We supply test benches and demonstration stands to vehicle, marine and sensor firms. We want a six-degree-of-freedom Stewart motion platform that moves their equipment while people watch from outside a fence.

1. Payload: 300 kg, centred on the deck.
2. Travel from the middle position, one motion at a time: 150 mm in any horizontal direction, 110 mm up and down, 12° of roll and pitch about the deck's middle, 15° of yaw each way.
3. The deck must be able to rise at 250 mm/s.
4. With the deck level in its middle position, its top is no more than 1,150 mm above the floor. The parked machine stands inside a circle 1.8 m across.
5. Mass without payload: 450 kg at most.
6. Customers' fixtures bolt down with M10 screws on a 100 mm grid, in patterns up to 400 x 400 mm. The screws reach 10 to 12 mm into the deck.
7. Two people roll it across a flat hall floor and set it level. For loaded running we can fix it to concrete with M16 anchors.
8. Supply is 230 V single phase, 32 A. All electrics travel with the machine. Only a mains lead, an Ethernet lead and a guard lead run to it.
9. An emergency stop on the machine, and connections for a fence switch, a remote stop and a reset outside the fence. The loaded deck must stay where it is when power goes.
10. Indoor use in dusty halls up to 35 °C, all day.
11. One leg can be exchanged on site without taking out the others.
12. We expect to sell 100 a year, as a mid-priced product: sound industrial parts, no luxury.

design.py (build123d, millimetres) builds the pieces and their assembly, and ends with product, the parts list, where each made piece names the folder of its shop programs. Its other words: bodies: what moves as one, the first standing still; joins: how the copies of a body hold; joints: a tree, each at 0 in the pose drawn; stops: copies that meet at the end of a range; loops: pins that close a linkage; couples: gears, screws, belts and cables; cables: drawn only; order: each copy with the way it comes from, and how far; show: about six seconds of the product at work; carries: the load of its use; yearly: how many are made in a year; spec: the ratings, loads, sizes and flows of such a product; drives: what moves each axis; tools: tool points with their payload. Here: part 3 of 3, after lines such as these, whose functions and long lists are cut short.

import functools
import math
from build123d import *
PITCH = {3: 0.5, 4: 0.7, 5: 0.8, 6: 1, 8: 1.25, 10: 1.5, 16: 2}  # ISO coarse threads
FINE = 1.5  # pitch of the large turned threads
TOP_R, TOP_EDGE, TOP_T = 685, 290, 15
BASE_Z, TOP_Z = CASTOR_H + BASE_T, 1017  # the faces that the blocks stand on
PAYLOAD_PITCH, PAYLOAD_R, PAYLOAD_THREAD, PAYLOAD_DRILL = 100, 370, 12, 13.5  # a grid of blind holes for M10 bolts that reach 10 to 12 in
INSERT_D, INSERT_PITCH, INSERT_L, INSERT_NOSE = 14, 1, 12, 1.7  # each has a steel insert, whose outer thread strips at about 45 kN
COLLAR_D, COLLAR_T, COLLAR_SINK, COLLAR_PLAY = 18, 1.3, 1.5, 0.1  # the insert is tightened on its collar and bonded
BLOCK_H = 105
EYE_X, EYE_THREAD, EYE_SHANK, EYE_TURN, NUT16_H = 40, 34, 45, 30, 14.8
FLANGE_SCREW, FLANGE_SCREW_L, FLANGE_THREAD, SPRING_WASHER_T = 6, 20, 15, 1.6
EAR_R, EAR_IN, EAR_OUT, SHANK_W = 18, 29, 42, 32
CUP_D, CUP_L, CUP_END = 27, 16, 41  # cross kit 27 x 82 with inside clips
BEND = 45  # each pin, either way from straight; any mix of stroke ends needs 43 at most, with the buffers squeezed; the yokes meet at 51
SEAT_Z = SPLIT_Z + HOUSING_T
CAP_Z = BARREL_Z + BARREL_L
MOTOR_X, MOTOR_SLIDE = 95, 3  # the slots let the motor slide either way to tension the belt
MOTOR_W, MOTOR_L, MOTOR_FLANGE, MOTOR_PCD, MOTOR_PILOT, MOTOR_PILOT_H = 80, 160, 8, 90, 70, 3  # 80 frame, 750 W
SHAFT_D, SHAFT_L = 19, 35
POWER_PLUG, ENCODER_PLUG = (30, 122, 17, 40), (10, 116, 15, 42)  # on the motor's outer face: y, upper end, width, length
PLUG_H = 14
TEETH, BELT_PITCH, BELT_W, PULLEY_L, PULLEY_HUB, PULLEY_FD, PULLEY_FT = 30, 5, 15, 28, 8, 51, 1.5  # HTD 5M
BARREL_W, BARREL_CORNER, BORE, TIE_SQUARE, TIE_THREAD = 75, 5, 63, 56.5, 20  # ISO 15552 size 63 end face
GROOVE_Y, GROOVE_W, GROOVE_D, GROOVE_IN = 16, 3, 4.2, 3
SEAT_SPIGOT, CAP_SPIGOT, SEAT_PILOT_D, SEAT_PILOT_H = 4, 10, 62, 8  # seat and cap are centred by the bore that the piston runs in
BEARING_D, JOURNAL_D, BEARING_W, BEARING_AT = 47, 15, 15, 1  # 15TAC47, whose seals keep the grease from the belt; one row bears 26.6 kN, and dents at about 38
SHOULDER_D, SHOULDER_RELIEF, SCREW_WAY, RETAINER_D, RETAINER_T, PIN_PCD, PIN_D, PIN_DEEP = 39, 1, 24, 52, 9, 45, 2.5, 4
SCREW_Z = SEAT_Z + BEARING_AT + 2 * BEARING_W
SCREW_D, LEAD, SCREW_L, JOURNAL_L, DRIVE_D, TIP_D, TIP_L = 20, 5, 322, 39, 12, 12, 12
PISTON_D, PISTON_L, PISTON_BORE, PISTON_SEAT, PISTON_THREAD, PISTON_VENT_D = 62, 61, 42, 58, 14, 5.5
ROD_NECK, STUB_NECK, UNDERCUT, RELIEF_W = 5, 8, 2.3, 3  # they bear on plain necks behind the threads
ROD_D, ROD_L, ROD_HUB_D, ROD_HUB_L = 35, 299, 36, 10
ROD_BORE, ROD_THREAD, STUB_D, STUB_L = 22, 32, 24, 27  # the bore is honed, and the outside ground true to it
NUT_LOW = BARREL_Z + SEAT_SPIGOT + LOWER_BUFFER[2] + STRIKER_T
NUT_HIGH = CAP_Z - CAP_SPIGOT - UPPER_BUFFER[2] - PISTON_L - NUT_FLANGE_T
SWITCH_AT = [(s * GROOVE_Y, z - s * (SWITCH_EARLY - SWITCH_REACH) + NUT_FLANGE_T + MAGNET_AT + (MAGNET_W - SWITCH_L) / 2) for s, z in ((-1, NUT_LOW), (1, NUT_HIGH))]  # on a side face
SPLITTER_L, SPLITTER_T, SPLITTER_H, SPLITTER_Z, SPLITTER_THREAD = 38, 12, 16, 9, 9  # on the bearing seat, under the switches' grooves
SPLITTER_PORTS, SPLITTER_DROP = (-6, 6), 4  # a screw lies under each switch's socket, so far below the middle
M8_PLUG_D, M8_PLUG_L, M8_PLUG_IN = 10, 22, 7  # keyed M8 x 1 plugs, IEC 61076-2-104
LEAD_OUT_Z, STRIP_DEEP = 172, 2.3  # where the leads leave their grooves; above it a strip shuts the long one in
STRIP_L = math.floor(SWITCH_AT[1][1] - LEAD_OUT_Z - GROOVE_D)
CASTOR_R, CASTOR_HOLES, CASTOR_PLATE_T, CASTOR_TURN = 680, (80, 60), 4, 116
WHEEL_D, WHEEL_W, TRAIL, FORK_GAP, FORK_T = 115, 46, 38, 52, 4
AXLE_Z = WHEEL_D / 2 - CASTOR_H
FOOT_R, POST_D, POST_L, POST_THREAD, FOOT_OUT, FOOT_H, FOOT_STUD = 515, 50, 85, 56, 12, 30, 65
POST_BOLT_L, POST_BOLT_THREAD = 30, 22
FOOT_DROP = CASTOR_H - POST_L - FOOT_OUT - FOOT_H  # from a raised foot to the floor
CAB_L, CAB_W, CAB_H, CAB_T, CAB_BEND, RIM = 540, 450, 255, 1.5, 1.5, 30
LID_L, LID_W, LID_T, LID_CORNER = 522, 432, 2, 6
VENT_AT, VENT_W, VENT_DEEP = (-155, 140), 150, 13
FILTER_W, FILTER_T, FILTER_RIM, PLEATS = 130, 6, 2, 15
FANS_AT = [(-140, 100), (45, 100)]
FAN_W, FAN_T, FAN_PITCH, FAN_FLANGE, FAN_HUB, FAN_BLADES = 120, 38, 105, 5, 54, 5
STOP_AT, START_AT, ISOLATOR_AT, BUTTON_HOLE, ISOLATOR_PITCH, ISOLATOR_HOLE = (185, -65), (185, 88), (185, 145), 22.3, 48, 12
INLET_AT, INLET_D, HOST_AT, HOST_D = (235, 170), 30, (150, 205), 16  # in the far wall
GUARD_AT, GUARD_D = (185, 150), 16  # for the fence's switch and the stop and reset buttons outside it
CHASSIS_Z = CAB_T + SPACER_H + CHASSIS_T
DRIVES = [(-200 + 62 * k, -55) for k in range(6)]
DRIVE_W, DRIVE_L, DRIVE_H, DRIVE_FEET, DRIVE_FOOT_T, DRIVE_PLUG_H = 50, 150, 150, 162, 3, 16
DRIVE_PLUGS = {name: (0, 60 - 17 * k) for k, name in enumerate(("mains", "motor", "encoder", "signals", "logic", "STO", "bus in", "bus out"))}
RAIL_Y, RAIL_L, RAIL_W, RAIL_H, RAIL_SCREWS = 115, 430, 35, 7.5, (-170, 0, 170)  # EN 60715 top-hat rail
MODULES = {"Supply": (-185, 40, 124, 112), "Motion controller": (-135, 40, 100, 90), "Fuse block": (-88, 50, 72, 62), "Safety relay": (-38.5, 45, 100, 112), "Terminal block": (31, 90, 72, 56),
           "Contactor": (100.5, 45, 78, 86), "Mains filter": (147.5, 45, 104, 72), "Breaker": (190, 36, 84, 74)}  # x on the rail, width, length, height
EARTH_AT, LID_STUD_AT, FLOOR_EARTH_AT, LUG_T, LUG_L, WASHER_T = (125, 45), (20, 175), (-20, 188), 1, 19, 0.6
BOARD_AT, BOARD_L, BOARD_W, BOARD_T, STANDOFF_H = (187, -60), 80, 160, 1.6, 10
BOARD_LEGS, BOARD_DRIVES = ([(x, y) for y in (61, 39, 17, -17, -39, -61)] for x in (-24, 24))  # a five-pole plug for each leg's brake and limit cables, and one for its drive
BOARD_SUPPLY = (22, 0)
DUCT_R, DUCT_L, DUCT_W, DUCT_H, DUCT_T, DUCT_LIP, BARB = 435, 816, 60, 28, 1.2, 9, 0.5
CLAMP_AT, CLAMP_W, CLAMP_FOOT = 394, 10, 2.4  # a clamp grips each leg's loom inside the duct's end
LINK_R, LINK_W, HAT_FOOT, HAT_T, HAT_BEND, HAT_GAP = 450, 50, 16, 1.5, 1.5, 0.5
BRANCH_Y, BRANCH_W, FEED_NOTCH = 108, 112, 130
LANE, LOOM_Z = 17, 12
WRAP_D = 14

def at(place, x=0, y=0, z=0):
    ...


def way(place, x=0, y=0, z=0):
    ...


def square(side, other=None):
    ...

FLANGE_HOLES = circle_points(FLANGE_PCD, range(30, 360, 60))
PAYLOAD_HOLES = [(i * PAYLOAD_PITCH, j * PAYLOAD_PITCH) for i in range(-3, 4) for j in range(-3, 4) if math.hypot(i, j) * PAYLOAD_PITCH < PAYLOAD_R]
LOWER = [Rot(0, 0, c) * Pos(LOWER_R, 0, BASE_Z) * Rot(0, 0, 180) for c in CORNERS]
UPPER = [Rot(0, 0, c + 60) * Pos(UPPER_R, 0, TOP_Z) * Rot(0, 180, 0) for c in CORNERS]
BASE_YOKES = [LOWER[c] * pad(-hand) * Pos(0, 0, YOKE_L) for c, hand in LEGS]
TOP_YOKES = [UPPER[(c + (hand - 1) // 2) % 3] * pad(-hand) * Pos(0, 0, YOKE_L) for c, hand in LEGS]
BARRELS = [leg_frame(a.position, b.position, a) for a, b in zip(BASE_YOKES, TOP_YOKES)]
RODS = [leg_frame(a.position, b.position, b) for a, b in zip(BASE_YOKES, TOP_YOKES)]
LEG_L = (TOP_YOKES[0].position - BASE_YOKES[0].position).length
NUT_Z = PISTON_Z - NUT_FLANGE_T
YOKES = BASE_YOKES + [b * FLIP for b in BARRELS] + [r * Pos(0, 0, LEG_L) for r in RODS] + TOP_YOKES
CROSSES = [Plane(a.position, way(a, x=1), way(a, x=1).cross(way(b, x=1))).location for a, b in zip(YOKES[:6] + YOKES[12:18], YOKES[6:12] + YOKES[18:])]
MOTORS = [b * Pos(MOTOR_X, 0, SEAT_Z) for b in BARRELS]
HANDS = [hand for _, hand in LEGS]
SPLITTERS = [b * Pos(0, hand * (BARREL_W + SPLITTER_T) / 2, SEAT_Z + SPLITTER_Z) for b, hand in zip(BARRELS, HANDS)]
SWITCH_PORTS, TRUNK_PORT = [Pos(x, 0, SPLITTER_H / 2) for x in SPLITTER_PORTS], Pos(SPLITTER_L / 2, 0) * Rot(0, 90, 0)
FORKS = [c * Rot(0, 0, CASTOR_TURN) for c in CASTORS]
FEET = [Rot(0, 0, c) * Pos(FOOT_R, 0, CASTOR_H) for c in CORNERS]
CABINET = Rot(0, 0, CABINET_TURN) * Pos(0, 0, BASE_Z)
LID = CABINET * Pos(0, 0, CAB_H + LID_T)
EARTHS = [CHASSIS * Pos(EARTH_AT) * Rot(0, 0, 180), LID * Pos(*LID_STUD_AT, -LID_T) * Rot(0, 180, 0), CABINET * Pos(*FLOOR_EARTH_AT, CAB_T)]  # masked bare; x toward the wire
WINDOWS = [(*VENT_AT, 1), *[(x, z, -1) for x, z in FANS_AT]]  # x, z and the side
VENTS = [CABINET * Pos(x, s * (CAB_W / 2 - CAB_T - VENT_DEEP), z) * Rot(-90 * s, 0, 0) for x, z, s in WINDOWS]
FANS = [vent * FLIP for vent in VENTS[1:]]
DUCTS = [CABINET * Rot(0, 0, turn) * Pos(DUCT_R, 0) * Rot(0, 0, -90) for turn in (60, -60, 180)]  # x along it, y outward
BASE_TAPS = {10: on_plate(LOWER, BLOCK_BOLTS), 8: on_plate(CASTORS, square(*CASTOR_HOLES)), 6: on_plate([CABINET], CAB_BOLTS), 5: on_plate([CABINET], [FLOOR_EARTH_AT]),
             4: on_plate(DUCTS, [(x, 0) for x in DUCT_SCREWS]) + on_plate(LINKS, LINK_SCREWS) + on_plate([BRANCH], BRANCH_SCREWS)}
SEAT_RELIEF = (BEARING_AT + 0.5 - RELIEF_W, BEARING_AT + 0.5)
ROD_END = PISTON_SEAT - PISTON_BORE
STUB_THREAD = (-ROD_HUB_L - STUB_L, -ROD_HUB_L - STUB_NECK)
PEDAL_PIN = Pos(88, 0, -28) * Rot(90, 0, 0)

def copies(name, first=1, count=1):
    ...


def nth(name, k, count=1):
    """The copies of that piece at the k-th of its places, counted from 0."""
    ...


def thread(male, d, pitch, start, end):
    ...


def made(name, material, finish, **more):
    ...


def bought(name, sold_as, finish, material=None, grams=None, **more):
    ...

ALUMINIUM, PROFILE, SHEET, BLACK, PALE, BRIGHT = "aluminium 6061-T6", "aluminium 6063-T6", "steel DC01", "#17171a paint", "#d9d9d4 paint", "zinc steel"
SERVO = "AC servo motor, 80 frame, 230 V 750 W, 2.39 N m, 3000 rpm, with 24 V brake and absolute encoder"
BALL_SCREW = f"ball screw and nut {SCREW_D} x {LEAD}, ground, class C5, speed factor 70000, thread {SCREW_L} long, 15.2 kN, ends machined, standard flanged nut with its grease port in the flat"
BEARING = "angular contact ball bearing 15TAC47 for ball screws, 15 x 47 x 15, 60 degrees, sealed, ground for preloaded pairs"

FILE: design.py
CROSS_KIT = f"cardan cross kit {CUP_D} x {2 * CUP_END}"
CASTOR = "swivel castor 115 x 46 with brake, nylon wheel, plate 100 x 85, 300 kg"
FAN, STOP, START = "axial fan 120 x 120 x 38, 24 V 7 W, 185 m3/h", "emergency stop button 22 mm, two break contacts, 24 V", "push button 22 mm, one make contact, 24 V"
ISOLATOR = "rotary isolator switch, two poles, 230 V 40 A, lockable"
LOCK_WAY = [(0, d / 2, -PULLEY_HUB / 2) for d in (DRIVE_D, SHAFT_D, 36)]

# Every screw and turned thread on the legs, blocks and castors goes in with medium threadlocker.
PIECES = {
    **made("Base plate", "mild steel S235", "nickel"),
    **made("Top plate", ALUMINIUM, "aluminium", threads=[thread(False, INSERT_D, INSERT_PITCH, (x, y, TOP_T - COLLAR_SINK), (x, y, TOP_T - PAYLOAD_THREAD)) for x, y in PAYLOAD_HOLES]),
    **made("Corner block", ALUMINIUM, BLACK, threads=[thread(False, 16, 2, (EYE_X, 0, BLOCK_H), (EYE_X, 0, BLOCK_H - EYE_THREAD))]),
    **made("Yoke", "steel C45", "blackened steel"),
    **made("Belt cover", ALUMINIUM, BLACK),
    **made("Belt housing", ALUMINIUM, BLACK),

    **made("Motor plate", "mild steel S235", BRIGHT),
    **made("Bearing seat", ALUMINIUM, BLACK, threads=[thread(False, RETAINER_D, FINE, -SEAT_PILOT_H, SEAT_RELIEF[0])]),
    **made("Bearing retainer", "steel C45", "blackened steel", threads=[thread(True, RETAINER_D, FINE, 0, RETAINER_T)]),
    **made("Barrel", PROFILE, "aluminium"),
    **made("Front cap", ALUMINIUM, BLACK),
    **made("Piston", ALUMINIUM, "aluminium", threads=[thread(False, ROD_THREAD, FINE, PISTON_BORE, PISTON_SEAT)]),
    **made("Rod", "steel C45", "chrome", threads=[thread(True, ROD_THREAD, FINE, -ROD_END, -ROD_NECK), thread(False, STUB_D, FINE, ROD_L - STUB_L - 3, ROD_L)]),
    **made("Rod flange", "steel C45", "blackened steel", threads=[thread(True, STUB_D, FINE, *STUB_THREAD)]),
    **made("Tip bush", "acetal (POM)", "white plastic"),
    **made("Lower buffer", "TPU", "black rubber"),
    **made("Upper buffer", "TPU", "black rubber"),
    **made("Foot post", "free-cutting steel 11SMnPb30", "nickel", threads=[thread(False, 16, 2, -POST_BOLT_THREAD, 0), thread(False, 16, 2, -POST_L, POST_THREAD - POST_L)]),
    **made("Duct", PROFILE, "aluminium"),
    **made("Feed duct", PROFILE, "aluminium"),
    **made("Duct cover", PROFILE, "aluminium"),
    **made("Link duct", "aluminium 5052-H32", "aluminium"),
    **made("Branch duct", "aluminium 5052-H32", "aluminium"),
    **made("Cabinet tub", SHEET, PALE),
    **made("Cabinet front", SHEET, PALE),
    **made("Cabinet back", SHEET, PALE),
    **made("Vent panel", SHEET, PALE),
    **made("Cabinet lid", SHEET, PALE),
    **made("Mounting plate", "galvanised steel DX51D", BRIGHT),
    **made("Brake board", "FR4", "green plastic"),
    **made("Entry gland", "rubber EPDM", "black rubber"),
    **made("Striker plate", ALUMINIUM, "aluminium"),
    **{name: {"bought": size, "finish": BRIGHT} for name, size in {
        "Block screw": "ISO4762 M10x30", "Cover screw": "ISO4762 M6x35", "Barrel screw": "ISO4762 M8x55", "Cap screw": "ISO4762 M8x25",
        "Motor screw": "ISO4762 M6x25", "Nut screw": "ISO10642 M6x25", "Splitter screw": "ISO4762 M3x20", "Castor screw": "ISO4762 M8x12", "Cabinet screw": "ISO4762 M6x25", "Earth screw": "ISO4762 M5x12",
        "Board screw": "ISO4762 M3x6", "Set screw": "ISO4026 M4x8", "Rod set screw": "ISO4026 M4x6", "Duct screw": "ISO7380 M4x8", "Lid screw": "ISO7380 M4x8", "Drive screw": "ISO7380 M4x8", "Rail screw": "ISO7380 M4x6",
        "Fan screw": "ISO7380 M4x16", "Fan nut": "ISO10511 M4", "Isolator screw": "ISO7380 M4x16", "Block dowel": "ISO2338 10x20", "Cover dowel": "ISO2338 4x12", "Eye nut": "ISO4032 M16",
        "Post bolt": "ISO4017 M16x30", "Foot nut": "ISO4035 M16", "Clinch nut": "CLINCH M4", "Earth stud": "STUD M5x12", "Earth nut": "ISO4032 M5"}.items()},
    **bought("Eye bolt", "lifting eye bolt DIN 580 M16 x 45", BRIGHT, "steel", 300, threads=[thread(True, 16, 2, 0, -EYE_SHANK)]),
    **bought("Flange screw", f"socket cap screw M{FLANGE_SCREW} x {FLANGE_SCREW_L}, 10.9, with captive spring washer", BRIGHT, "steel", 7.5,
             threads=[thread(True, FLANGE_SCREW, PITCH[FLANGE_SCREW], -1, SPRING_WASHER_T - FLANGE_SCREW_L)]),
    **bought("Payload insert", f"solid steel thread insert M10 with collar and driving slot, outside M{INSERT_D} x {INSERT_PITCH}, {INSERT_L} long", BRIGHT, "steel", 7,
             threads=[thread(True, INSERT_D, INSERT_PITCH, 0, COLLAR_T - INSERT_L + INSERT_NOSE), thread(False, 10, PITCH[10], COLLAR_T, COLLAR_T - INSERT_L)]),
    **bought("Cross", f"hardened and ground cross with grease nipple, of the {CROSS_KIT}", "blackened steel", "case-hardening steel 16MnCr5", 215),
    **bought("Needle cup", f"sealed needle bearing cup of the {CROSS_KIT}", "blackened steel", "bearing steel 100Cr6", 48),
    **bought("Cup circlip", f"inside circlip of the {CROSS_KIT}", "blackened steel", "spring steel", 2.7, flexible=True),
    **bought("Bearing outer ring", BEARING, "steel", "bearing steel 100Cr6", 94),
    **bought("Bearing inner ring", BEARING, "steel", "bearing steel 100Cr6", 50),
    **bought("Lock nut", "self-locking slotted nut GUK M15 x 1, with nylon ring", "steel", "steel", 14, threads=[thread(False, JOURNAL_D, 1, 0, -6)]),
    **bought("Ball screw", BALL_SCREW, "steel", "bearing steel 100Cr6", 800, threads=[thread(True, JOURNAL_D, 1, -JOURNAL_L, -2 * BEARING_W)]),
    **bought("Ball nut", BALL_SCREW, "steel", "bearing steel 100Cr6", 350),
    **bought("Tip circlip", "shaft circlip DIN 471 12 x 1", "blackened steel", "spring steel", 0.5, flexible=True),
    **bought("Screw pulley", "timing pulley HTD 5M, 30 teeth, for a 15 belt, flanged, bore 12 with keyway", "aluminium", "aluminium", 95, threads=[thread(False, 4, 0.7, LOCK_WAY[0], LOCK_WAY[2])]),
    **bought("Motor pulley", "timing pulley HTD 5M, 30 teeth, for a 15 belt, without flanges, bore 19 with keyway", "aluminium", "aluminium", 85, threads=[thread(False, 4, 0.7, LOCK_WAY[1], LOCK_WAY[2])]),
    **bought("Screw key", "parallel key DIN6885 A 4 x 4 x 20", "steel", "steel", 2.4),
    **bought("Motor key", "parallel key DIN6885 A 6 x 6 x 20", "steel", "steel", 5.3),
    **bought("Belt", "timing belt HTD 340-5M-15", "black rubber", "rubber", 20, flexible=True),
    **bought("Servo motor", SERVO, BLACK, "aluminium", 3130),
    **bought("Motor shaft", SERVO, "steel", "steel", 135),
    **bought("Power plug", SERVO, "black plastic", "PA6", 18),
    **bought("Encoder plug", SERVO, "black plastic", "PA6", 15),
    **bought("Cable tie", "cable tie 3.6 x 370", "black plastic", "PA6", 2, flexible=True),
    **bought("Grease nipple", "grease nipple DIN 71412 A M6 x 1", "brass", "brass", 4, threads=[thread(True, 6, 1, 0, -5.5)]),
    **bought("Screw nipple", "flush grease nipple DIN 3405 A M6 x 1", BRIGHT, "steel", 2, threads=[thread(True, 6, 1, 0, -5.5)]),
    **bought("Breather", "sintered bronze breather plug M6 x 1, flush", "bronze", "bronze", 1, threads=[thread(True, 6, 1, 0, -5.5)]),
    **bought("Limit switch", "drop-in reed cylinder switch for 4 mm round grooves, normally closed, 24 V, with its clamp screw", "black plastic", "PA6", 3),
    **bought("Groove strip", f"snap-in cover strip for 4 mm round grooves, cut {STRIP_L} long", "#b4b7ba plastic", "TPE", 2),
    **bought("Limit splitter", "Y splitter M8, two three-pole sockets to one of four poles, 30 V 3 A", "black plastic", "PA6", 18,
             threads=[thread(False, 8, 1, at(port), at(port, z=-M8_PLUG_IN - 0.5)) for port in (*SWITCH_PORTS, TRUNK_PORT)]),
    **bought("Switch plug", "moulded cable plug M8 A, three poles, 30 V 3 A", "black plastic", "PA6", 4, threads=[thread(True, 8, 1, 0, -M8_PLUG_IN)]),
    **bought("Limit plug", "moulded cable plug M8 A, four poles, 30 V 3 A", "black plastic", "PA6", 4, threads=[thread(True, 8, 1, 0, -M8_PLUG_IN)]),
    **bought("Rod bush", "wrapped composite bush 35 x 39 x 20", "bronze", "steel", 36),
    **bought("Rod seal", "double-lip rod wiper seal 35 x 43 x 7, polyurethane", "black plastic", "TPU", 2.8),
    **bought("Guide ring", "split piston guide ring 63 x 60 x 10, PTFE and bronze", "#6b4f2a plastic", "PTFE", 7, flexible=True),
    **bought("Magnet ring", "split rubber magnet ring for a 63 piston", "black rubber", "rubber", 12, flexible=True),
    **bought("Castor plate", CASTOR, BRIGHT, "steel", 304),
    **bought("Castor fork", CASTOR, BRIGHT, "steel", 513),
    **bought("Castor pedal", CASTOR, "blackened steel", "steel", 70),
    **bought("Castor wheel", CASTOR, "#ecebe4 plastic", "PA6", 420),
    **bought("Levelling foot", "levelling foot M16 x 75, base 56, 10 kN", "nickel", "steel", 380, threads=[thread(True, 16, 2, -3, FOOT_STUD)]),
    **bought("Spacer", "aluminium round spacer M6 x 10, plain, outside 12", "aluminium", "aluminium", 2.2),
    **bought("Standoff", "male-female hexagon standoff M3 x 10 + 6", "brass", "brass", 2.2, threads=[thread(True, 3, 0.5, 0, -6), thread(False, 3, 0.5, STANDOFF_H, STANDOFF_H - 6)]),
    **bought("Servo drive", "EtherCAT servo drive 230 V 750 W, 5.5 A, 17 A peak, with two-channel STO, separate logic supply, brake output, limit inputs and braking resistor", "#3b3e44 plastic", "PC", 1100),
    **bought("DIN rail", f"top-hat rail EN 60715 35 x 7.5, {RAIL_L} long", BRIGHT, "steel", 143),
    **bought("Motion controller", "EtherCAT motion controller 24 V 12 W, with 4 inputs", "#3b3e44 plastic", "PC", 450),
    **bought("Supply", "DIN rail power supply 230 V to 24 V 240 W", "aluminium", "aluminium", 600),
    **bought("Fuse block", "fuse terminal block 24 V 10 A, with a 0 V bar and five ways with 5 x 20 fuses, three of 2 A and two of 4 A", "#9a9c9e plastic", "PA6", 110),
    **bought("Safety relay", "two-channel safety relay 24 V, two instant and two delayed contacts of 6 A, monitored reset", "#e2c114 plastic", "PC", 190),
    **bought("Contactor", "contactor 230 V 40 A, coil 24 V, with mirror contact", "#c9cbcc plastic", "PC", 420),
    **bought("Mains filter", "mains filter 230 V 32 A", "aluminium", "aluminium", 550),
    **bought("Breaker", "two-pole circuit breaker 230 V C32", "#e8e8e4 plastic", "PC", 240),
    **bought("Terminal block", "distribution terminal block 230 V 41 A, with neutral and earth bars and seven ways with 10 A fuses", "#9a9c9e plastic", "PA6", 280),
    **bought("Earth lug", "ring terminal M5 for 6 mm2 earth wire", "tin", "copper", 2),
    **bought("Earth washer", "serrated lock washer DIN 6798 A M5", BRIGHT, "spring steel", 0.2),
    **bought("Loom clamp", "nylon P-clip cable clamp 14, for an M4 screw", "black plastic", "PA6", 1.5),
    **bought("Fan frame", FAN, "black plastic", "PBT-GF30", 180),
    **bought("Fan rotor", FAN, "black plastic", "PBT-GF30", 124),
    **bought("Mains inlet", "circular mains inlet M30, three poles, 230 V 35 A", "nickel", "brass", 70, threads=[thread(True, INLET_D, FINE, 0, -12)]),
    **bought("Inlet nut", "panel nut M30 x 1.5", "nickel", "brass", 18, threads=[thread(False, INLET_D, FINE, 0, 5)]),
    **bought("Host socket", "circular Ethernet panel socket M16", "nickel", "brass", 20, threads=[thread(True, HOST_D, 1, 0, -10)]),
    **bought("Host nut", "panel nut M16 x 1", "nickel", "brass", 3, threads=[thread(False, HOST_D, 1, 0, 3)]),
    **bought("Guard socket", "circular panel socket M16, eight poles, 30 V 2 A", "nickel", "brass", 20, threads=[thread(True, GUARD_D, FINE, 0, -10)]),
    **bought("Guard nut", "panel nut M16 x 1.5", "nickel", "brass", 3, threads=[thread(False, GUARD_D, FINE, 0, 3)]),
    **bought("Vent filter", f"pleated air filter {FILTER_W} x {FILTER_W} x {FILTER_T} with magnet frame", "#f2f2ee plastic", "PP", 25),
    **bought("Stop button body", STOP, "chrome", "zinc", 70, threads=[thread(True, 22, 1, 0, -14)]),
    **bought("Stop button head", STOP, "#d21f26 plastic", "PC", 12),
    **bought("Start button body", START, BLACK, "zinc", 55, threads=[thread(True, 22, 1, 0, -14)]),
    **bought("Start button head", START, "#cfd2d4 plastic", "PC", 3),
    **bought("Button nut", "ring nut M22 x 1", "black plastic", "PA6", 2, threads=[thread(False, 22, 1, 0, 6)]),
    **bought("Isolator plate", "front plate with padlock collar for the isolator", "#f0d310 plastic", "PC", 30),
    **bought("Isolator knob", "push-on knob for the isolator's 6 mm square shaft", "#d21f26 plastic", "PC", 25),
    **bought("Isolator shaft", ISOLATOR, "steel", "steel", 10),
    **bought("Isolator body", ISOLATOR, "#55585c plastic", "PA6", 190, threads=[thread(False, 4, 0.7, (x, y, 0), (x, y, -12)) for x, y in square(ISOLATOR_PITCH)]),
}


def yoke_parts(k):
    return nth("Yoke", k) + nth("Needle cup", k, 2) + nth("Cup circlip", k, 2) + nth("Flange screw", k, 6)


def parts(k, counts):
    return [copy for name, count in counts.items() for copy in nth(name, k, count)]


def ones(*names):
    return dict.fromkeys(names, 1)


def rod_parts(k):
    return parts(k, {**ones("Ball nut", "Striker plate", "Piston", "Magnet ring", "Rod", "Rod flange", "Rod set screw"), "Guide ring": 2, "Nut screw": 6}) + nth("Set screw", 12 + k) + yoke_parts(12 + k)


def hinge(name, on, moves, place, axis, **more):
    return {"name": name, "type": "hinge", "on": on, "moves": moves, "at": place.position, "axis": axis, **more}


def cardan(name, on, moves, place, axis, below, above):
    """A pin of a cardan that is drawn bent, from the direction below it to the one above."""
    drawn = math.degrees(math.atan2(axis.dot(below.cross(above)), below.dot(above) - below.dot(axis) * above.dot(axis)))
    return hinge(name, on, moves, place, axis, range=[round(-BEND - drawn), round(BEND - drawn)])


BODIES = {"base": ["Base plate-1"],
          "platform": ["Top plate-1", *copies("Payload insert", 1, len(PAYLOAD_HOLES)),
                       *[c for k in (3, 4, 5) for c in parts(k, {"Corner block": 1, "Block screw": 4, "Block dowel": 2})], *[c for k in range(18, 24) for c in yoke_parts(k)]]}
JOINS, JOINTS, LOOPS, COUPLES, STOPS, MOTOR_DRIVES = [], [], [], [], [], []
STROKE = [round(NUT_LOW - NUT_Z, 2), round(NUT_HIGH - NUT_Z, 2)]  # from buffer to buffer

for k in range(6):
    n, barrel, rod, up = k + 1, BARRELS[k], RODS[k], way(BARRELS[k], z=1)
    lower, upper = (way(BASE_YOKES[k], z=1), up), (up, way(TOP_YOKES[k], z=-1))
    BODIES |= {
        f"lower cross {n}": nth("Cross", k),
        f"barrel {n}": yoke_parts(6 + k) + parts(k, {
            **ones("Belt cover", "Belt housing", "Bearing seat", "Bearing retainer", "Belt", "Servo motor", "Power plug", "Encoder plug", "Motor plate", "Barrel", "Grease nipple", "Screw nipple", "Breather",
                   "Lower buffer", "Upper buffer", "Front cap", "Rod bush", "Rod seal", "Groove strip", "Limit splitter", "Limit plug"),
            "Cover screw": 6, "Cover dowel": 2, "Barrel screw": 4, "Bearing outer ring": 2, "Motor screw": 4, "Cable tie": 3, "Limit switch": 2, "Switch plug": 2, "Splitter screw": 2, "Cap screw": 4}),
        f"screw {n}": parts(k, {**ones("Ball screw", "Lock nut", "Tip bush", "Tip circlip", "Screw pulley", "Screw key", "Set screw"), "Bearing inner ring": 2}),
        f"rotor {n}": parts(k, ones("Motor shaft", "Motor pulley", "Motor key")) + nth("Set screw", 6 + k),
        f"rod {n}": rod_parts(k),
        f"upper cross {n}": nth("Cross", 6 + k)}
    JOINTS += [
        cardan(f"foot swing {n}", "base", f"lower cross {n}", barrel, way(BASE_YOKES[k], x=1), *lower),
        cardan(f"foot tilt {n}", f"lower cross {n}", f"barrel {n}", barrel, way(barrel, x=1), *lower),
        {"name": f"leg {n}", "type": "turn-slide", "on": f"barrel {n}", "moves": f"rod {n}", "at": at(barrel, z=CAP_Z), "axis": up, "range": STROKE},
        hinge(f"screw {n}", f"barrel {n}", f"screw {n}", barrel * Pos(0, 0, SCREW_Z - BEARING_W), up),
        hinge(f"rotor {n}", f"barrel {n}", f"rotor {n}", MOTORS[k], up),
        cardan(f"head tilt {n}", f"rod {n}", f"upper cross {n}", TOP_YOKES[k], way(rod, x=1), *upper)]
    if k == 0:
        JOINTS.append(cardan("head swing 1", "upper cross 1", "platform", TOP_YOKES[k], way(TOP_YOKES[k], x=1), *upper))
    else:  # one pin for each of the two cups
        LOOPS += [{"between": [f"upper cross {n}", "platform"], "at": at(TOP_YOKES[k], side * EAR_IN), "axis": way(TOP_YOKES[k], x=1)} for side in (-1, 1)]
    COUPLES += [{"follows": f"screw {n}", "drive": f"leg {n}.slide", "ratio": -360 / LEAD, "between": [f"Ball screw-{n}", f"Ball nut-{n}"], "unit": True},
                {"follows": f"rotor {n}", "drive": f"screw {n}", "between": [f"Motor pulley-{n}", f"Screw pulley-{n}"], "belt": f"Belt-{n}"}]
    STOPS += [{"joint": f"leg {n}.slide", "at": STROKE[0], "between": [f"Striker plate-{n}", f"Lower buffer-{n}"]},
              {"joint": f"leg {n}.slide", "at": STROKE[1], "between": [f"Piston-{n}", f"Upper buffer-{n}"]}]
    # 2.39 and 7.16 N m through the belt (95%) and a screw of 5 lead (90%); 3000 rpm
    MOTOR_DRIVES.append({"joint": f"leg {n}.slide", "by": [f"Servo motor-{n}", f"Motor shaft-{n}"], "rated": 2500, "peak": 7500, "speed": 250, "brake": True})
    JOINS.append([f"Rod seal-{n}", f"Front cap-{n}", "press"])  # folded into its closed groove, where its outer lip grips
    JOINS += [[f"Lower buffer-{n}", f"Bearing seat-{n}", "glue"], [f"Upper buffer-{n}", f"Front cap-{n}", "glue"], [f"Rod bush-{n}", f"Front cap-{n}", "press"],
              [f"Groove strip-{n}", f"Barrel-{n}", "snap"],
              *[[dowel, f"Belt housing-{n}", "press"] for dowel in nth("Cover dowel", k, 2)],
              *[[switch, f"Barrel-{n}", "clamp"] for switch in nth("Limit switch", k, 2)], *[[tie, f"Servo motor-{n}", "tie"] for tie in nth("Cable tie", k, 3)],
              *[[dowel, "Base plate-1" if k < len(LOWER) else "Top plate-1", "press"] for dowel in nth("Block dowel", k, 2)]]  # with retaining compound, as their holes go through

for k in range(3):
    n = k + 1
    BODIES |= {f"castor {n}": [f"Castor fork-{n}"], f"pedal {n}": [f"Castor pedal-{n}"], f"wheel {n}": [f"Castor wheel-{n}"], f"foot {n}": [f"Levelling foot-{n}", f"Foot nut-{n}"]}
    JOINTS += [hinge(f"castor {n}", "base", f"castor {n}", FORKS[k], [0, 0, 1]), hinge(f"wheel {n}", f"castor {n}", f"wheel {n}", FORKS[k] * Pos(TRAIL, 0, AXLE_Z), way(FORKS[k], y=1)),
               hinge(f"pedal {n}", f"castor {n}", f"pedal {n}", FORKS[k] * PEDAL_PIN, way(FORKS[k], y=1), range=[0, 18], holds_by=[f"Castor pedal-{n}", f"Castor fork-{n}"])]
    JOINTS.append({"name": f"foot {n}", "type": "screw", "on": "base", "moves": f"foot {n}", "at": at(FEET[k], z=-POST_L), "axis": [0, 0, 1], "pitch": PITCH[16],
                   "range": [-360 * FOOT_DROP / PITCH[16], 0], "holds_by": [f"Foot nut-{n}", f"Foot post-{n}"]})

BODIES |= {"fan 1": ["Fan rotor-1"], "fan 2": ["Fan rotor-2"], "stop button": ["Stop button head-1"], "start button": ["Start button head-1"], "isolator": ["Isolator shaft-1", "Isolator knob-1"]}
# The stop button latches until it is turned; the start button is not held down but springs back
JOINTS += [*[hinge(f"fan {n}", "base", f"fan {n}", fan, way(fan, z=1)) for n, fan in enumerate(FANS, 1)],
           hinge("isolator", "base", "isolator", LID * Pos(ISOLATOR_AT), [0, 0, 1], range=[0, 90], holds_by=["Isolator shaft-1", "Isolator body-1"]),
           *[{"name": f"{name} button", "type": "slide", "on": "base", "moves": f"{name} button", "at": at(LID, *place), "axis": [0, 0, 1], "range": [-travel, 0],
              "holds_by": [f"{name.title()} button head-1", f"{name.title()} button body-1"]} for name, place, travel in (("stop", STOP_AT, 4), ("start", START_AT, 2))]]

JOINS += [["Isolator knob-1", "Isolator shaft-1", "press"], ["Earth stud-1", "Mounting plate-1", "press"], ["Earth stud-2", "Cabinet lid-1", "press"]]
JOINS += [[cup, f"Yoke-{k + 1}", "press"] for k in range(24) for cup in nth("Needle cup", k, 2)]
JOINS += [[f"Cup circlip-{n}", f"Needle cup-{n}", "snap"] for n in range(1, 2 * len(YOKES) + 1)]
JOINS += [[part, "Cabinet tub-1", "weld"] for part in ("Cabinet front-1", "Cabinet back-1", *copies("Vent panel", 1, len(VENTS)))]
JOINS += [[nut, "Cabinet tub-1", "press"] for nut in copies("Clinch nut", 1, 6)]
JOINS += [[insert, "Top plate-1", "glue"] for insert in copies("Payload insert", 1, len(PAYLOAD_HOLES))]  # high-strength retaining compound on thread and collar
JOINS += [[f"Duct cover-{k + 1}", duct, "snap"] for k, duct in enumerate(("Duct-1", "Duct-2", "Feed duct-1"))]
JOINS += [[f"{name}-1", "DIN rail-1", "snap"] for name in MODULES]
JOINS += [[f"Vent filter-{n}", f"Vent panel-{n}", "magnet"] for n in (1, 2, 3)] + [["Entry gland-1", "Cabinet back-1", "glue"]]


# Order of assembly
def put(names, place=None, *moves, **more):
    """The moves lead from the piece's seat outward, in the coordinates of that place."""
    step = {"put": [names] if isinstance(names, str) else names, **more}
    moves = [at(place, *move) - place.position for move in moves]
    if len(moves) == 1 and "turn" not in more:
        return step | {"from": moves[0].normalized(), "travel": round(moves[0].length, 1)}
    return step | ({"path": moves} if moves else {})


def group(name, steps):
    return {"group": name, "steps": steps}


def up(mm):
    return (0, 0, mm)


ROCK, ROCK_AT, ROCK_OUT = 22, (-21, 0, -49), 30  # a cross enters a yoke tilted, one trunnion first
ROD_BACK = LEAD  # one turn of a rod by hand draws it in so far, with the brake set


def bolt_yoke(k):
    """The yoke is bolted on bare, so a straight driver reaches all six screws."""
    return [put(nth("Yoke", k), YOKES[k], up(40)), put(nth("Flange screw", k, 6), YOKES[k], up(90))]


def press_cups(k):
    cups, clips = nth("Needle cup", k, 2), nth("Cup circlip", k, 2)
    return [step for cup, clip, side in zip(cups, clips, (1, -1)) for step in (put(cup, YOKES[k], (side * 40, 0, 0)), put(clip, YOKES[k], up(20), (0, 45, 0)))]


def rock_cross(cross, k):
    normal = way(CROSSES[cross], z=1)
    place = Plane(YOKES[k].position, way(YOKES[k], x=1), normal * normal.dot(way(YOKES[k], z=1))).location
    turn = {"at": at(place, *ROCK_AT), "axis": way(place, y=-1), "angle": ROCK}
    return [put(nth("Cross", cross), place, at(Rot(0, -ROCK_OUT, 0), 36), up(70), turn=turn), *press_cups(k)]


def rock_yoke(name, k):
    turn = {"at": at(YOKES[k], *ROCK_AT), "axis": way(YOKES[k], y=1), "angle": ROCK}
    return [put(name, YOKES[k] * Rot(0, ROCK, 0), at(Rot(0, -ROCK_OUT, 0), -36), up(-70), turn=turn), *press_cups(k)]


def cylinder_steps(k):
    n, leg, rod, sideways = k + 1, BARRELS[k], RODS[k], (0, HANDS[k] * 30, 0)

    def one(name, *moves, count=1, place=leg, **more):
        return put(nth(name, k, count), place, *moves, **more)

    bearings = [put([f"Bearing outer ring-{b}", f"Bearing inner ring-{b}"], leg, up(-40)) for b in (2 * n - 1, 2 * n)]
    return [
        group(f"bearing seat {n}", [one("Bearing seat"), *bearings, one("Lower buffer", up(20))]),
        group(f"barrel {n}", [one("Barrel"), one("Grease nipple", (0, -20, 0)), one("Screw nipple", (-20, 0, 0)), one("Breather", (-20, 0, 0))]),
        group(f"front cap {n}", [one("Front cap"), one("Rod bush", up(-30)), one("Rod seal", up(20)), one("Upper buffer", up(-20))]),
        group(f"motor {n}", [put(parts(k, ones("Servo motor", "Motor shaft", "Power plug", "Encoder plug"))), one("Motor key", (50, 0, 0)), one("Motor pulley", up(-40)),
                             put(nth("Set screw", 6 + k), leg, (0, 45, 0))]),
        group(f"cylinder {n}", [
            put(parts(k, ones("Ball screw", "Ball nut"))), one("Piston", up(200)), one("Striker plate", up(-260)), one("Nut screw", up(-260), count=6), one("Guide ring", up(200), count=2), one("Magnet ring", up(170)),
            # The lock nut takes a socket before the retainer surrounds it, while a key in the screw's tip holds against it.
            put(f"@bearing seat {n}", leg, up(-100)), one("Lock nut", up(-50)), one("Bearing retainer", up(-50)),
            one("Tip bush", up(25)), one("Tip circlip", up(15)), one("Rod", up(150)), put(nth("Set screw", 12 + k), rod, (25, 0, 0)),
            one("Screw key", (45, 0, 0)), one("Screw pulley", up(-35)), one("Set screw", (0, 45, 0)),
            put(f"@barrel {n}", leg, up(530)), put(f"@front cap {n}", leg, up(200)), one("Cap screw", up(200), count=4),
            # A hook spanner holds the rod while the flange is screwed on. The leg is set to its length by the pulley, before the belt goes on.
            one("Rod flange", up(45)), one("Rod set screw", (-60, 0, 0), place=rod),
            one("Belt housing", up(-50)), one("Barrel screw", up(-90), count=4), one("Motor plate", up(-30)), put(f"@motor {n}", leg, up(45), (80, 0, 0)), one("Motor screw", up(190), count=4),
            # With the motor slid in, the belt is hooked over the flanged pulley and pushed onto the plain one; then the motor is drawn out and clamped
            one("Belt", in_place="wound"), one("Cover dowel", up(-25), count=2), one("Belt cover", up(-30)), one("Cover screw", up(-45), count=6),
            one("Limit switch", sideways, count=2), one("Groove strip", sideways), one("Limit splitter", sideways), one("Splitter screw", sideways, count=2), one("Switch plug", up(20), count=2),
            *bolt_yoke(6 + k), *bolt_yoke(12 + k), *rock_cross(6 + k, 12 + k), *rock_yoke(nth("Yoke", 18 + k), 18 + k)])]


def closing_steps(k):
    """The last screws are set in from the side, and driven from below by a ball-ended driver that leans 8 degrees to pass the rod's flange."""
    screws = zip(nth("Flange screw", 18 + k, 6), FLANGE_HOLES)
    return [put(screw, YOKES[18 + k], up(FLANGE_SCREW_L - SPRING_WASHER_T + 0.2), (x / 2, y / 2, 0)) for screw, (x, y) in screws]


def block_steps(k, place):
    return [put(nth("Block dowel", k, 2), place, up(25)), put(nth("Corner block", k), place, up(30)), put(nth("Block screw", k, 4), place, up(130))]


def castor_steps(k):
    screws = nth("Castor screw", k, 4)
    return [put(parts(k, ones("Castor plate", "Castor fork", "Castor pedal", "Castor wheel")), FORKS[k], up(-30)),
            *[put(screw, FORKS[k], up(-12.3), (0, math.copysign(60, at(Rot(0, 0, -CASTOR_TURN), *hole).Y), 0)) for screw, hole in zip(screws, square(*CASTOR_HOLES))],
            group(f"post {k + 1}", [put(nth("Levelling foot", k)), put(nth("Foot nut", k), FEET[k], up(80)), put(nth("Foot post", k), FEET[k], up(70))]), put(f"@post {k + 1}", FEET[k], up(-20)),
            put(nth("Post bolt", k), FEET[k], up(40))]


def from_above(names, mm=40):
    return put(names, CABINET, up(mm))


def from_below(names, mm=60):
    return put(names, CABINET, up(-mm))


def earth_point(k, fastener, mm=40):
    return [put(copy, EARTHS[k], up(mm)) for copy in (f"Earth lug-{k + 1}", f"Earth washer-{k + 1}", fastener)]


CABINET_STEPS = [
    group("cabinet", [
        put("Cabinet tub-1"), put(copies("Clinch nut", 1, 6), CABINET, up(-10), (CAB_L, 0, 0)),
        *[put(nth("Vent panel", k), CABINET, (0, -side * 50, 0), up(250)) for k, (_, _, side) in enumerate(WINDOWS)],
        put("Cabinet front-1", CABINET, (50, 0, 0)), put("Cabinet back-1", CABINET, (-50, 0, 0)),
        *[put(parts(k, ones("Fan frame", "Fan rotor")), CABINET, (0, 50, 0), up(230)) for k in range(2)], put(copies("Fan screw", 1, 8), CABINET, (0, -40, 0)),
        *[put(nth("Fan nut", k, 2), FANS[k // 2], up(11), (side * 25, 0, 0), up(50)) for k, side in enumerate((-1, 1, -1, 1))],
        put(["Mains inlet-1", "Host socket-1", "Guard socket-1"], CABINET, (0, -45, 0)), put(["Inlet nut-1", "Host nut-1", "Guard nut-1"], CABINET, (0, 70, 0), (-RIM, 0, 0), up(140)),
        *[put(nth("Vent filter", k), VENTS[k], up(40)) for k in range(3)], put("Entry gland-1", CABINET, (-30, 0, 0))]),
    group("chassis", [
        put("Mounting plate-1"), from_below("Earth stud-1"), from_above("DIN rail-1"), from_above(copies("Rail screw", 1, 3)), *[from_above(f"{name}-1") for name in MODULES],
        from_above(copies("Standoff", 1, 6)), from_above("Brake board-1"), from_above(copies("Board screw", 1, 6)), *earth_point(0, "Earth nut-1"),
        from_above(copies("Servo drive", 1, 6)), from_above(copies("Drive screw", 1, 12), 190)]),
    group("lid", [
        put("Cabinet lid-1"), from_above("Earth stud-2"), *earth_point(1, "Earth nut-2"),
        *[from_above([f"{name} button body-1", f"{name} button head-1"], 60) for name in ("Stop", "Start")], from_below(copies("Button nut", 1, 2)),
        from_below(["Isolator body-1", "Isolator shaft-1"]), from_above("Isolator plate-1"), from_above(copies("Isolator screw", 1, 4)), from_above("Isolator knob-1")]),
    from_above("@cabinet"), *earth_point(2, "Earth screw-1", 280), from_above(copies("Spacer", 1, 4), 280), from_above("@chassis", 280), from_above(copies("Cabinet screw", 1, 4), 290),
    # The six looms are laid as the ducts go on, and are plugged into the motors once the legs stand.
    from_above(["Duct-1", "Duct-2", "Feed duct-1"]), from_above(["Link duct-1", "Link duct-2", "Branch duct-1"]), from_above(copies("Loom clamp", 1, 6)), from_above(copies("Duct screw", 1, len(BASE_TAPS[4])), 60),
    from_above(copies("Duct cover", 1, 3)), from_above("@lid", 80), from_above(copies("Lid screw", 1, 6))]

ORDER = [put("Base plate-1"), *[step for k in range(3) for step in castor_steps(k) + block_steps(k, LOWER[k])]]
ORDER += [step for k in range(3) for step in (group(f"eye {k + 1}", [put(nth("Eye bolt", k)), from_below(nth("Eye nut", k))]), from_above(f"@eye {k + 1}"))]
ORDER += CABINET_STEPS + [step for k in range(6) for step in bolt_yoke(k) + rock_cross(k, k)]
# Each leg, complete with its upper cardan, is laid in its crutch on a setting stand, its rod turned in by one turn. The top is hoisted over them by three M8 eyes.
# Then one rod after the other is turned out again, which lifts its yoke's pilot into the pad, and the yoke is bolted. The brakes stay set throughout.
ORDER += [step for k in range(6) for step in cylinder_steps(k) + rock_yoke(f"@cylinder {k + 1}", 6 + k)]
ORDER += [step for k in range(6) for step in (put(nth("Limit plug", k), SPLITTERS[k], (10, 0, 0), (0, HANDS[k] * 30, 0)), put(nth("Cable tie", k, 3), in_place="tied"))]
DRAWN_IN = {copy: way(RODS[k], z=-1) * ROD_BACK for k in range(6) for copy in rod_parts(k) + nth("Cross", 6 + k) + parts(18 + k, {"Yoke": 1, "Needle cup": 2, "Cup circlip": 2})}
ORDER += [group("top", [put("Top plate-1"), from_above(copies("Payload insert", 1, len(PAYLOAD_HOLES))), *[step for k in range(3) for step in block_steps(3 + k, UPPER[k])]]),
          put("@top", CABINET, up(150), aside=DRAWN_IN), *[step for k in range(6) for step in closing_steps(k)]]


# Cables
def cable(d, points, finish="black rubber", wrapped=()):
    """Through (body, point) corners, each rounded to a little over three diameters: its own, or the spiral wrap's."""
    ends = []
    for (_, a), (body, corner), (_, b) in zip(points, points[1:], points[2:]):
        radius = 3.25 * (WRAP_D if (body, corner) in wrapped else d)
        into, out = (corner - a).normalized(), (b - corner).normalized()
        half = math.radians(into.get_angle(out)) / 2
        reach = radius * math.tan(half)
        if half > 0.3:
            middle = [[body, corner + (out - into).normalized() * radius * (1 / math.cos(half) - 1), (into + out).normalized()]]
        else:
            middle = []
        ends += [[body, corner - into * reach, into], *middle, [body, corner + out * reach, out]]
    first, last = [*points[0], (points[1][1] - points[0][1]).normalized()], [*points[-1], (points[-1][1] - points[-2][1]).normalized()]
    return {"d": d, "finish": finish, "through": [first, *ends, last]}


def on(body, place, *points):
    return [(body, at(place, *p)) for p in points]


def drive_plug(k, name):
    (x, y), (dx, dy) = DRIVES[k], DRIVE_PLUGS[name]
    return x + dx, y + dy, CHASSIS_Z + DRIVE_H + DRIVE_PLUG_H


def terminal(name, side, pole):
    """On a rail unit's shoulder toward the drives (-1) or toward the wall (1)."""
    x, width, length, height = MODULES[name]
    return x + 9 * (pole - (width // 10 - 1) / 2), RAIL_Y + side * (length - 16) / 2, CHASSIS_Z + height - 16 - 2


def board_plug(x, y):
    return BOARD_AT[0] + x, BOARD_AT[1] + y, CHASSIS_Z + STANDOFF_H + BOARD_T + 9


def arch(d, start, end, level, finish="black rubber"):
    """A wire in the cabinet that rises from one terminal and drops onto another."""
    return cable(d, on("base", CABINET, start, (*start[:2], level), (*end[:2], level), end), finish)


def link_corner(lane, link_lane):
    """Where a lane of a duct meets a lane of a link, along the duct."""
    return (LINK_R + link_lane - (DUCT_R + lane) / 2) / math.sin(math.radians(60))


# leg: its duct, its lanes there, in the link and in the feed duct, its place in the branch, and its drive
ROUTES = {0: (2, LANE, None, LANE, -0.5, 2), 1: (1, LANE, 11, 0, -1.5, 1), 2: (1, -10, -11, -LANE, -2.5, 0),
          3: (0, -10, -11, -LANE, 2.5, 5), 4: (0, LANE, 11, 0, 1.5, 4), 5: (2, LANE, None, LANE, 0.5, 3)}
# lead: diameter, place in the bundle, height in the ducts, where it rises in the cabinet, and to what level
LEADS = {"motor": (7, -3, 7.5, -244, 217), "encoder": (6, 3.6, 7, -247, 226), "brake": (4, -1.6, 13, -253, 244), "limits": (4, 2.7, 12, -254, 250)}
WRAP_START, WRAP_SAG = (156, 48, 109), (156, 90, 82)  # on the cylinder
SLACK_LOOP = [(105, 46, 118), (135, 60, 92), (151, 58, 62), (150, 22, 84), (146.5, 3, 125), (149, -2, 160), (149, 34, 160), (143.5, 33, 123)]  # of the limit cable: round the housing's end, then twice under the lowest tie
WRAP_HANG = [(488, 77, 79), (476, 37, LOOM_Z), (410, LANE, LOOM_Z)]


def wrap_points(k, shift=0):
    duct, hand = DUCTS[ROUTES[k][0]], HANDS[k]
    return (on(f"barrel {k + 1}", BARRELS[k], *[(x + shift, hand * y, z) for x, y, z in (WRAP_START, WRAP_SAG)])
            + on("base", duct, *[(hand * s, n + shift, z) for s, n, z in WRAP_HANG]))

def leg_cable(k, name):
    d, shift, low, rise_x, level = LEADS[name]
    duct, lane, link_lane, feed_lane, branch, drive = ROUTES[k]
    hand, face, feed = HANDS[k], MOTOR_X + MOTOR_W / 2 + PLUG_H / 2, DUCTS[2]
    plug_top, encoder_foot = SEAT_Z + POWER_PLUG[1], SEAT_Z + ENCODER_PLUG[1] - ENCODER_PLUG[3]
    on_motor = {"motor": [(34, plug_top), (34, plug_top + 42), (-13, plug_top + 42), (-13, 185), (15, 127)],
                "brake": [(27, plug_top), (27, plug_top + 34), (-6.5, plug_top + 34), (-6.5, 186), (21, 129)],
                "encoder": [(ENCODER_PLUG[0], encoder_foot), (ENCODER_PLUG[0], 166), (27, 131)]}
    if name == "limits":
        points = on(f"barrel {k + 1}", SPLITTERS[k] * TRUNK_PORT, up(M8_PLUG_L), up(M8_PLUG_L + 15)) + on(f"barrel {k + 1}", BARRELS[k], *[(x, hand * y, z) for x, y, z in SLACK_LOOP])
    else:
        points = on(f"barrel {k + 1}", BARRELS[k], *[(face, hand * y, z) for y, z in on_motor[name]])
    points += wrap_points(k, shift)
    points += on("base", DUCTS[duct], (hand * 380, LANE + shift, LOOM_Z), (hand * 345, LANE + shift, low))
    far = 1 if duct else -1  # the end of a side duct that lies toward the feed duct
    lane += shift
    if link_lane and hand == far:  # it turns back into the link, so its bundle changes sides
        shift = -shift
    elif link_lane:
        points += on("base", DUCTS[duct], (hand * 280, LANE + shift, low), (hand * 200, lane, low))
    feed_lane += shift
    if link_lane:
        points += on("base", DUCTS[duct], (far * link_corner(lane, link_lane + shift), lane, low)) + on("base", feed, (-far * link_corner(feed_lane, link_lane + shift), feed_lane, low))
    y = BRANCH_Y + branch * LANE - shift * math.copysign(1, branch)
    x, row = BOARD_LEGS[5 - drive]
    end = drive_plug(drive, name) if name in DRIVE_PLUGS else board_plug(x, row + (5.5 if name == "brake" else -4))
    return cable(d, points + on("base", CABINET, (-DUCT_R - feed_lane, y, low), (rise_x, y, low), (rise_x, y, level), (*end[:2], level), end), wrapped=wrap_points(k, shift)[1:])


def switch_lead(k, which, apart):
    """One of two cores: down the barrel's groove, and out into its plug."""
    (x, z), hand, groove, port, plug = SWITCH_AT[which], HANDS[k], BARREL_W / 2 - GROOVE_IN, (BARREL_W + SPLITTER_T) / 2, SEAT_Z + SPLITTER_Z + SPLITTER_H / 2 + M8_PLUG_L
    points = [(x, groove, z), (x, groove, LEAD_OUT_Z), (x, BARREL_W / 2 + 3, LEAD_OUT_Z - 8), (SPLITTER_PORTS[which], port, plug + 6), (SPLITTER_PORTS[which], port, plug)]
    return cable(1.3, on(f"barrel {k + 1}", BARRELS[k], *[(x + apart, hand * y, z) for x, y, z in points]))


def wire(d, finish, *points):
    return cable(d, on("base", CABINET, *points), finish)


def daisy_chain(d, start, first, second, level, lane, finish):
    """From a rail unit up to that level, round the end of the row in that lane, and from drive to drive."""
    ins, outs = ([tuple(Vector(drive_plug(k, name)) + (dx, 0, 0)) for k in range(6)] for name, dx in ((first, -6), (second, 6)))
    x, y = lane
    feed = wire(d, finish, start, (*start[:2], level), (x, y, CHAIN_Z), (x, ins[0][1], CHAIN_Z), (*ins[0][:2], CHAIN_Z), ins[0])
    return [feed, *[arch(d, a, b, CHAIN_Z, finish) for a, b in zip(outs, ins[1:])]]


def hanging(d, start, end, loop, low, high, finish="black rubber"):
    """From a switch under the lid down to a terminal, with a loop that lets the lid be lifted."""
    return wire(d, finish, start, (*start[:2], high), (*loop, high), (*loop, low), (*end[:2], low), end)


def earth_wire(k, level, end):
    lug, bend = (at(CABINET.inverse() * EARTHS[k], x, 0, 2.5) for x in (LUG_L, LUG_L + 25))
    return wire(4.5, EARTH, lug, bend, (bend.X, bend.Y, level), (*end[:2], level), end)


def fan_lead(k, apart, finish):
    """Along the mounting plate, between two drives."""
    (x, z), y, gap, floor = FANS_AT[k], CAB_T + VENT_DEEP + FAN_T / 2 - CAB_W / 2, (DRIVES[1 + k][0] + DRIVES[2 + k][0]) / 2, CHASSIS_Z + 2
    end = terminal("Fuse block", -1, 2)
    points = [(x, y, z + 0.5 - FAN_W / 2), (x, y, floor), (gap, -150, floor), (gap, 50, floor), (end[0], 65, 72 + 4 * k), (*end[:2], 72 + 4 * k), end]
    return cable(1.6, on("base", CABINET * Pos(apart, 0), *points), finish)


CHAIN_Z, ISOLATOR_FOOT, BUTTON_FOOT = 198, CAB_H - 50, CAB_H + LID_T - 45
BROWN, BLUE, EARTH, BUS, SAFETY = "#4a3020 rubber", "#2446a8 rubber", "#7aa620 rubber", "#6a3d9a rubber", "#e2c114 rubber"
ISOLATOR_IN, ISOLATOR_OUT = ((ISOLATOR_AT[0] + s * 14, ISOLATOR_AT[1] + 14, ISOLATOR_FOOT) for s in (1, -1))
INLET_BACK, HOST_BACK, GUARD_BACK = ((x, d - CAB_W / 2, z) for (x, z), d in ((INLET_AT, INLET_D), (HOST_AT, HOST_D), (GUARD_AT, GUARD_D)))
INLET_EARTH, HOST_PORT, GUARD_PORT, BRAKE_FEED = terminal("Terminal block", 1, 4), terminal("Motion controller", -1, 3), terminal("Safety relay", -1, 2), terminal("Safety relay", -1, 3)
SIGNAL_LEADS = [(207, 3.5), (207, 3.5), (207, -7), (215, 0), (209, -3.5), (203, 0)]  # level, and pole on the board's plug
CABINET_WIRES = [
    wire(8, "black rubber", INLET_BACK, (INLET_AT[0], 90, INLET_AT[1]), (*ISOLATOR_IN[:2], INLET_AT[1]), ISOLATOR_IN),
    hanging(8, ISOLATOR_OUT, terminal("Breaker", 1, 1), (125, 205), 110, 175),
    arch(8, terminal("Breaker", -1, 2), terminal("Mains filter", -1, 1), 104),
    arch(8, terminal("Mains filter", 1, 2), terminal("Contactor", 1, 1), 112),
    arch(8, terminal("Contactor", -1, 3), terminal("Terminal block", 1, 7), 112),
    arch(8, terminal("Mains filter", 1, 3), terminal("Terminal block", 1, 6), 150),
    arch(6, terminal("Terminal block", -1, 0), terminal("Supply", 1, 3), 150),
    *[arch(6, terminal("Terminal block", -1, 1 + k), drive_plug(k, "mains"), 207) for k in range(6)],
    arch(5, terminal("Supply", 1, 0), terminal("Fuse block", 1, 1), 140, BLUE),
    arch(4, terminal("Fuse block", -1, 0), terminal("Motion controller", -1, 1), 112, BLUE),
    arch(4, terminal("Fuse block", -1, 3), terminal("Safety relay", 1, 0), 135, BLUE),
    arch(5, terminal("Fuse block", 1, 3), terminal("Safety relay", 1, 1), 140, BLUE),
    *daisy_chain(5, terminal("Fuse block", -1, 1), "logic", "logic", CHAIN_Z, (-240, 10), BLUE),
    *daisy_chain(5, terminal("Safety relay", -1, 0), "STO", "STO", 178, (-246, 25), SAFETY),
    *daisy_chain(5, terminal("Motion controller", -1, 0), "bus in", "bus out", CHAIN_Z, (-252, 40), BUS),
    arch(4, terminal("Safety relay", -1, 1), terminal("Motion controller", 1, 2), 157, SAFETY),
    arch(5, terminal("Safety relay", 1, 3), terminal("Contactor", 1, 0), 132, SAFETY),  # coil and mirror contact
    wire(5, BLUE, BRAKE_FEED, (*BRAKE_FEED[:2], 130), (30, 40, 130), (195, 35, 130), (*board_plug(*BOARD_SUPPLY)[:2], 130), board_plug(*BOARD_SUPPLY)),
    *[arch(5, drive_plug(k, "signals"), board_plug(x, row + pole), level, "grey rubber") for k, ((x, row), (level, pole)) in enumerate(zip(BOARD_DRIVES[::-1], SIGNAL_LEADS))],
    hanging(4, (*STOP_AT, BUTTON_FOOT), terminal("Safety relay", 1, 2), (185, 70), 142, 190, SAFETY),
    wire(6, SAFETY, GUARD_BACK, (GUARD_AT[0], 50, GUARD_AT[1]), (*GUARD_PORT[:2], GUARD_AT[1]), GUARD_PORT),
    hanging(4, (*START_AT, BUTTON_FOOT), terminal("Motion controller", 1, 3), (80, 120), 160, 194, BLUE),
    *[fan_lead(k, apart, finish) for k in range(2) for apart, finish in ((-1, BROWN), (1, BLUE))],
    wire(5, BUS, HOST_BACK, (HOST_AT[0], -180, HOST_AT[1]), (HOST_AT[0], -120, 160), (HOST_AT[0], 30, 160), (-90, 35, 160), (*HOST_PORT[:2], 160), HOST_PORT),
    wire(4.5, EARTH, (*INLET_BACK[:2], INLET_AT[1] - 8), (INLET_AT[0], 110, INLET_AT[1] - 8), (*INLET_EARTH[:2], INLET_AT[1] - 8), INLET_EARTH),
    earth_wire(0, 90, terminal("Terminal block", -1, 8)), earth_wire(1, 170, terminal("Terminal block", 1, 3)), earth_wire(2, 90, terminal("Terminal block", 1, 2)),
]
CABLES = [*[leg_cable(k, name) for k in range(6) for name in LEADS], *[switch_lead(k, which, apart) for k in range(6) for which in (0, 1) for apart in (-0.7, 0.7)], *CABINET_WIRES,
          *[cable(WRAP_D, wrap_points(k) + on("base", DUCTS[ROUTES[k][0]], (HANDS[k] * (CLAMP_AT - CLAMP_W), LANE, LOOM_Z)), "#b9c0c8 plastic") for k in range(6)]]


def pose(seconds, x=0, y=0, z=0, roll=0, pitch=0, yaw=0):
    """The six strokes that put the platform there."""
    moved = Pos(x, y, TOP_Z + z) * Rot(roll, pitch, yaw) * Pos(0, 0, -TOP_Z)
    return {"move": {f"leg {n}.slide": round(((moved * head).position - foot.position).length - LEG_L, 1) for n, (foot, head) in enumerate(zip(BASE_YOKES, TOP_YOKES), 1)}, "seconds": seconds}


product = {
    "name": "Six-axis electric motion platform",
    "yearly": 100,
    "pieces": PIECES,
    "bodies": BODIES,
    "joins": JOINS,
    "joints": JOINTS,
    "loops": LOOPS,
    "couples": COUPLES,
    "stops": STOPS,
    "drives": MOTOR_DRIVES,
    "tools": [{"on": "Top plate-1", "at": [0, 0, TOP_Z + TOP_T], "payload_kg": 300}],
    "order": ORDER,
    # 230 V 32 A, on 4 mm2: inlet, isolator, breaker, filter, contactor, terminal block; then a 10 A fuse and a Ø6 lead (3 x 1 mm2) to each of the six drives.
    # The supply has the seventh fuse, fed from before the contactor. 24 V 10 A, 6.8 A drawn, goes on 1.5 mm2 to the fuse block alone, whose ways are:
    # 2 A the motion controller; 2 A the two fans (0.6 A); 2 A the safety relay with stop loop, guard socket, STO 1 and contactor; 4 A the drives' logic (2.4 A, 0.75 mm2);
    # and 4 A the relay's 6 A contact for STO 2 and the brake rail (2.9 A, 0.75 mm2). A diode across that rail takes the coils' current when the contact opens.
    # Each motor: its drive, by the Ø7 cable (4 x 0.75 mm2, 5 A, 17 A for seconds), whose fourth core earths the motor and its leg. Each encoder: its drive, by the Ø6 cable.
    # Each brake (0.5 A): the brake board, by a Ø4 cable from the power plug's fifth and sixth poles. Only its own drive releases it, by the grey lead, and reads the coil back; a drive that trips sets its brake.
    # Each leg's two limit switches: plugged into the splitter, and by a second Ø4 cable, the board and the grey lead to its drive's limit inputs. They are break contacts, so a broken core stops the leg.
    # The stop button, and by the guard socket the fence's switch and the remote stop, lie in series in both of the safety relay's channels.
    # Its instant contacts have the controller ramp down. After 0.3 s one delayed contact opens STO 1 of all drives and the contactor, the other STO 2 and the brake rail.
    # It is reset only by the guard socket, from outside the fence, through the contactor's mirror contact. The start button on the lid only wakes the controller.
    # Host socket: the controller, and from there EtherCAT from drive to drive.
    # Earth: inlet to the terminal block's bar; from there a wire each to the mounting plate, the lid, and the screw through the cabinet's floor into the base.
    # A lead of several cores is drawn as one cable to one terminal
    "cables": CABLES,
    "show": [pose(0.6, z=-110), pose(1.1, z=110), pose(1.1, roll=12), pose(0.9, pitch=12), pose(0.9, roll=-6, yaw=12), pose(1, x=-120, pitch=-4), pose(0.8, y=100), pose(0.5)],
    "carries": [{"on": ["Top plate-1"], "newtons": 3000}],
    "spec": {"grams": 380000, "volts": 230, "watts": 4500},
}
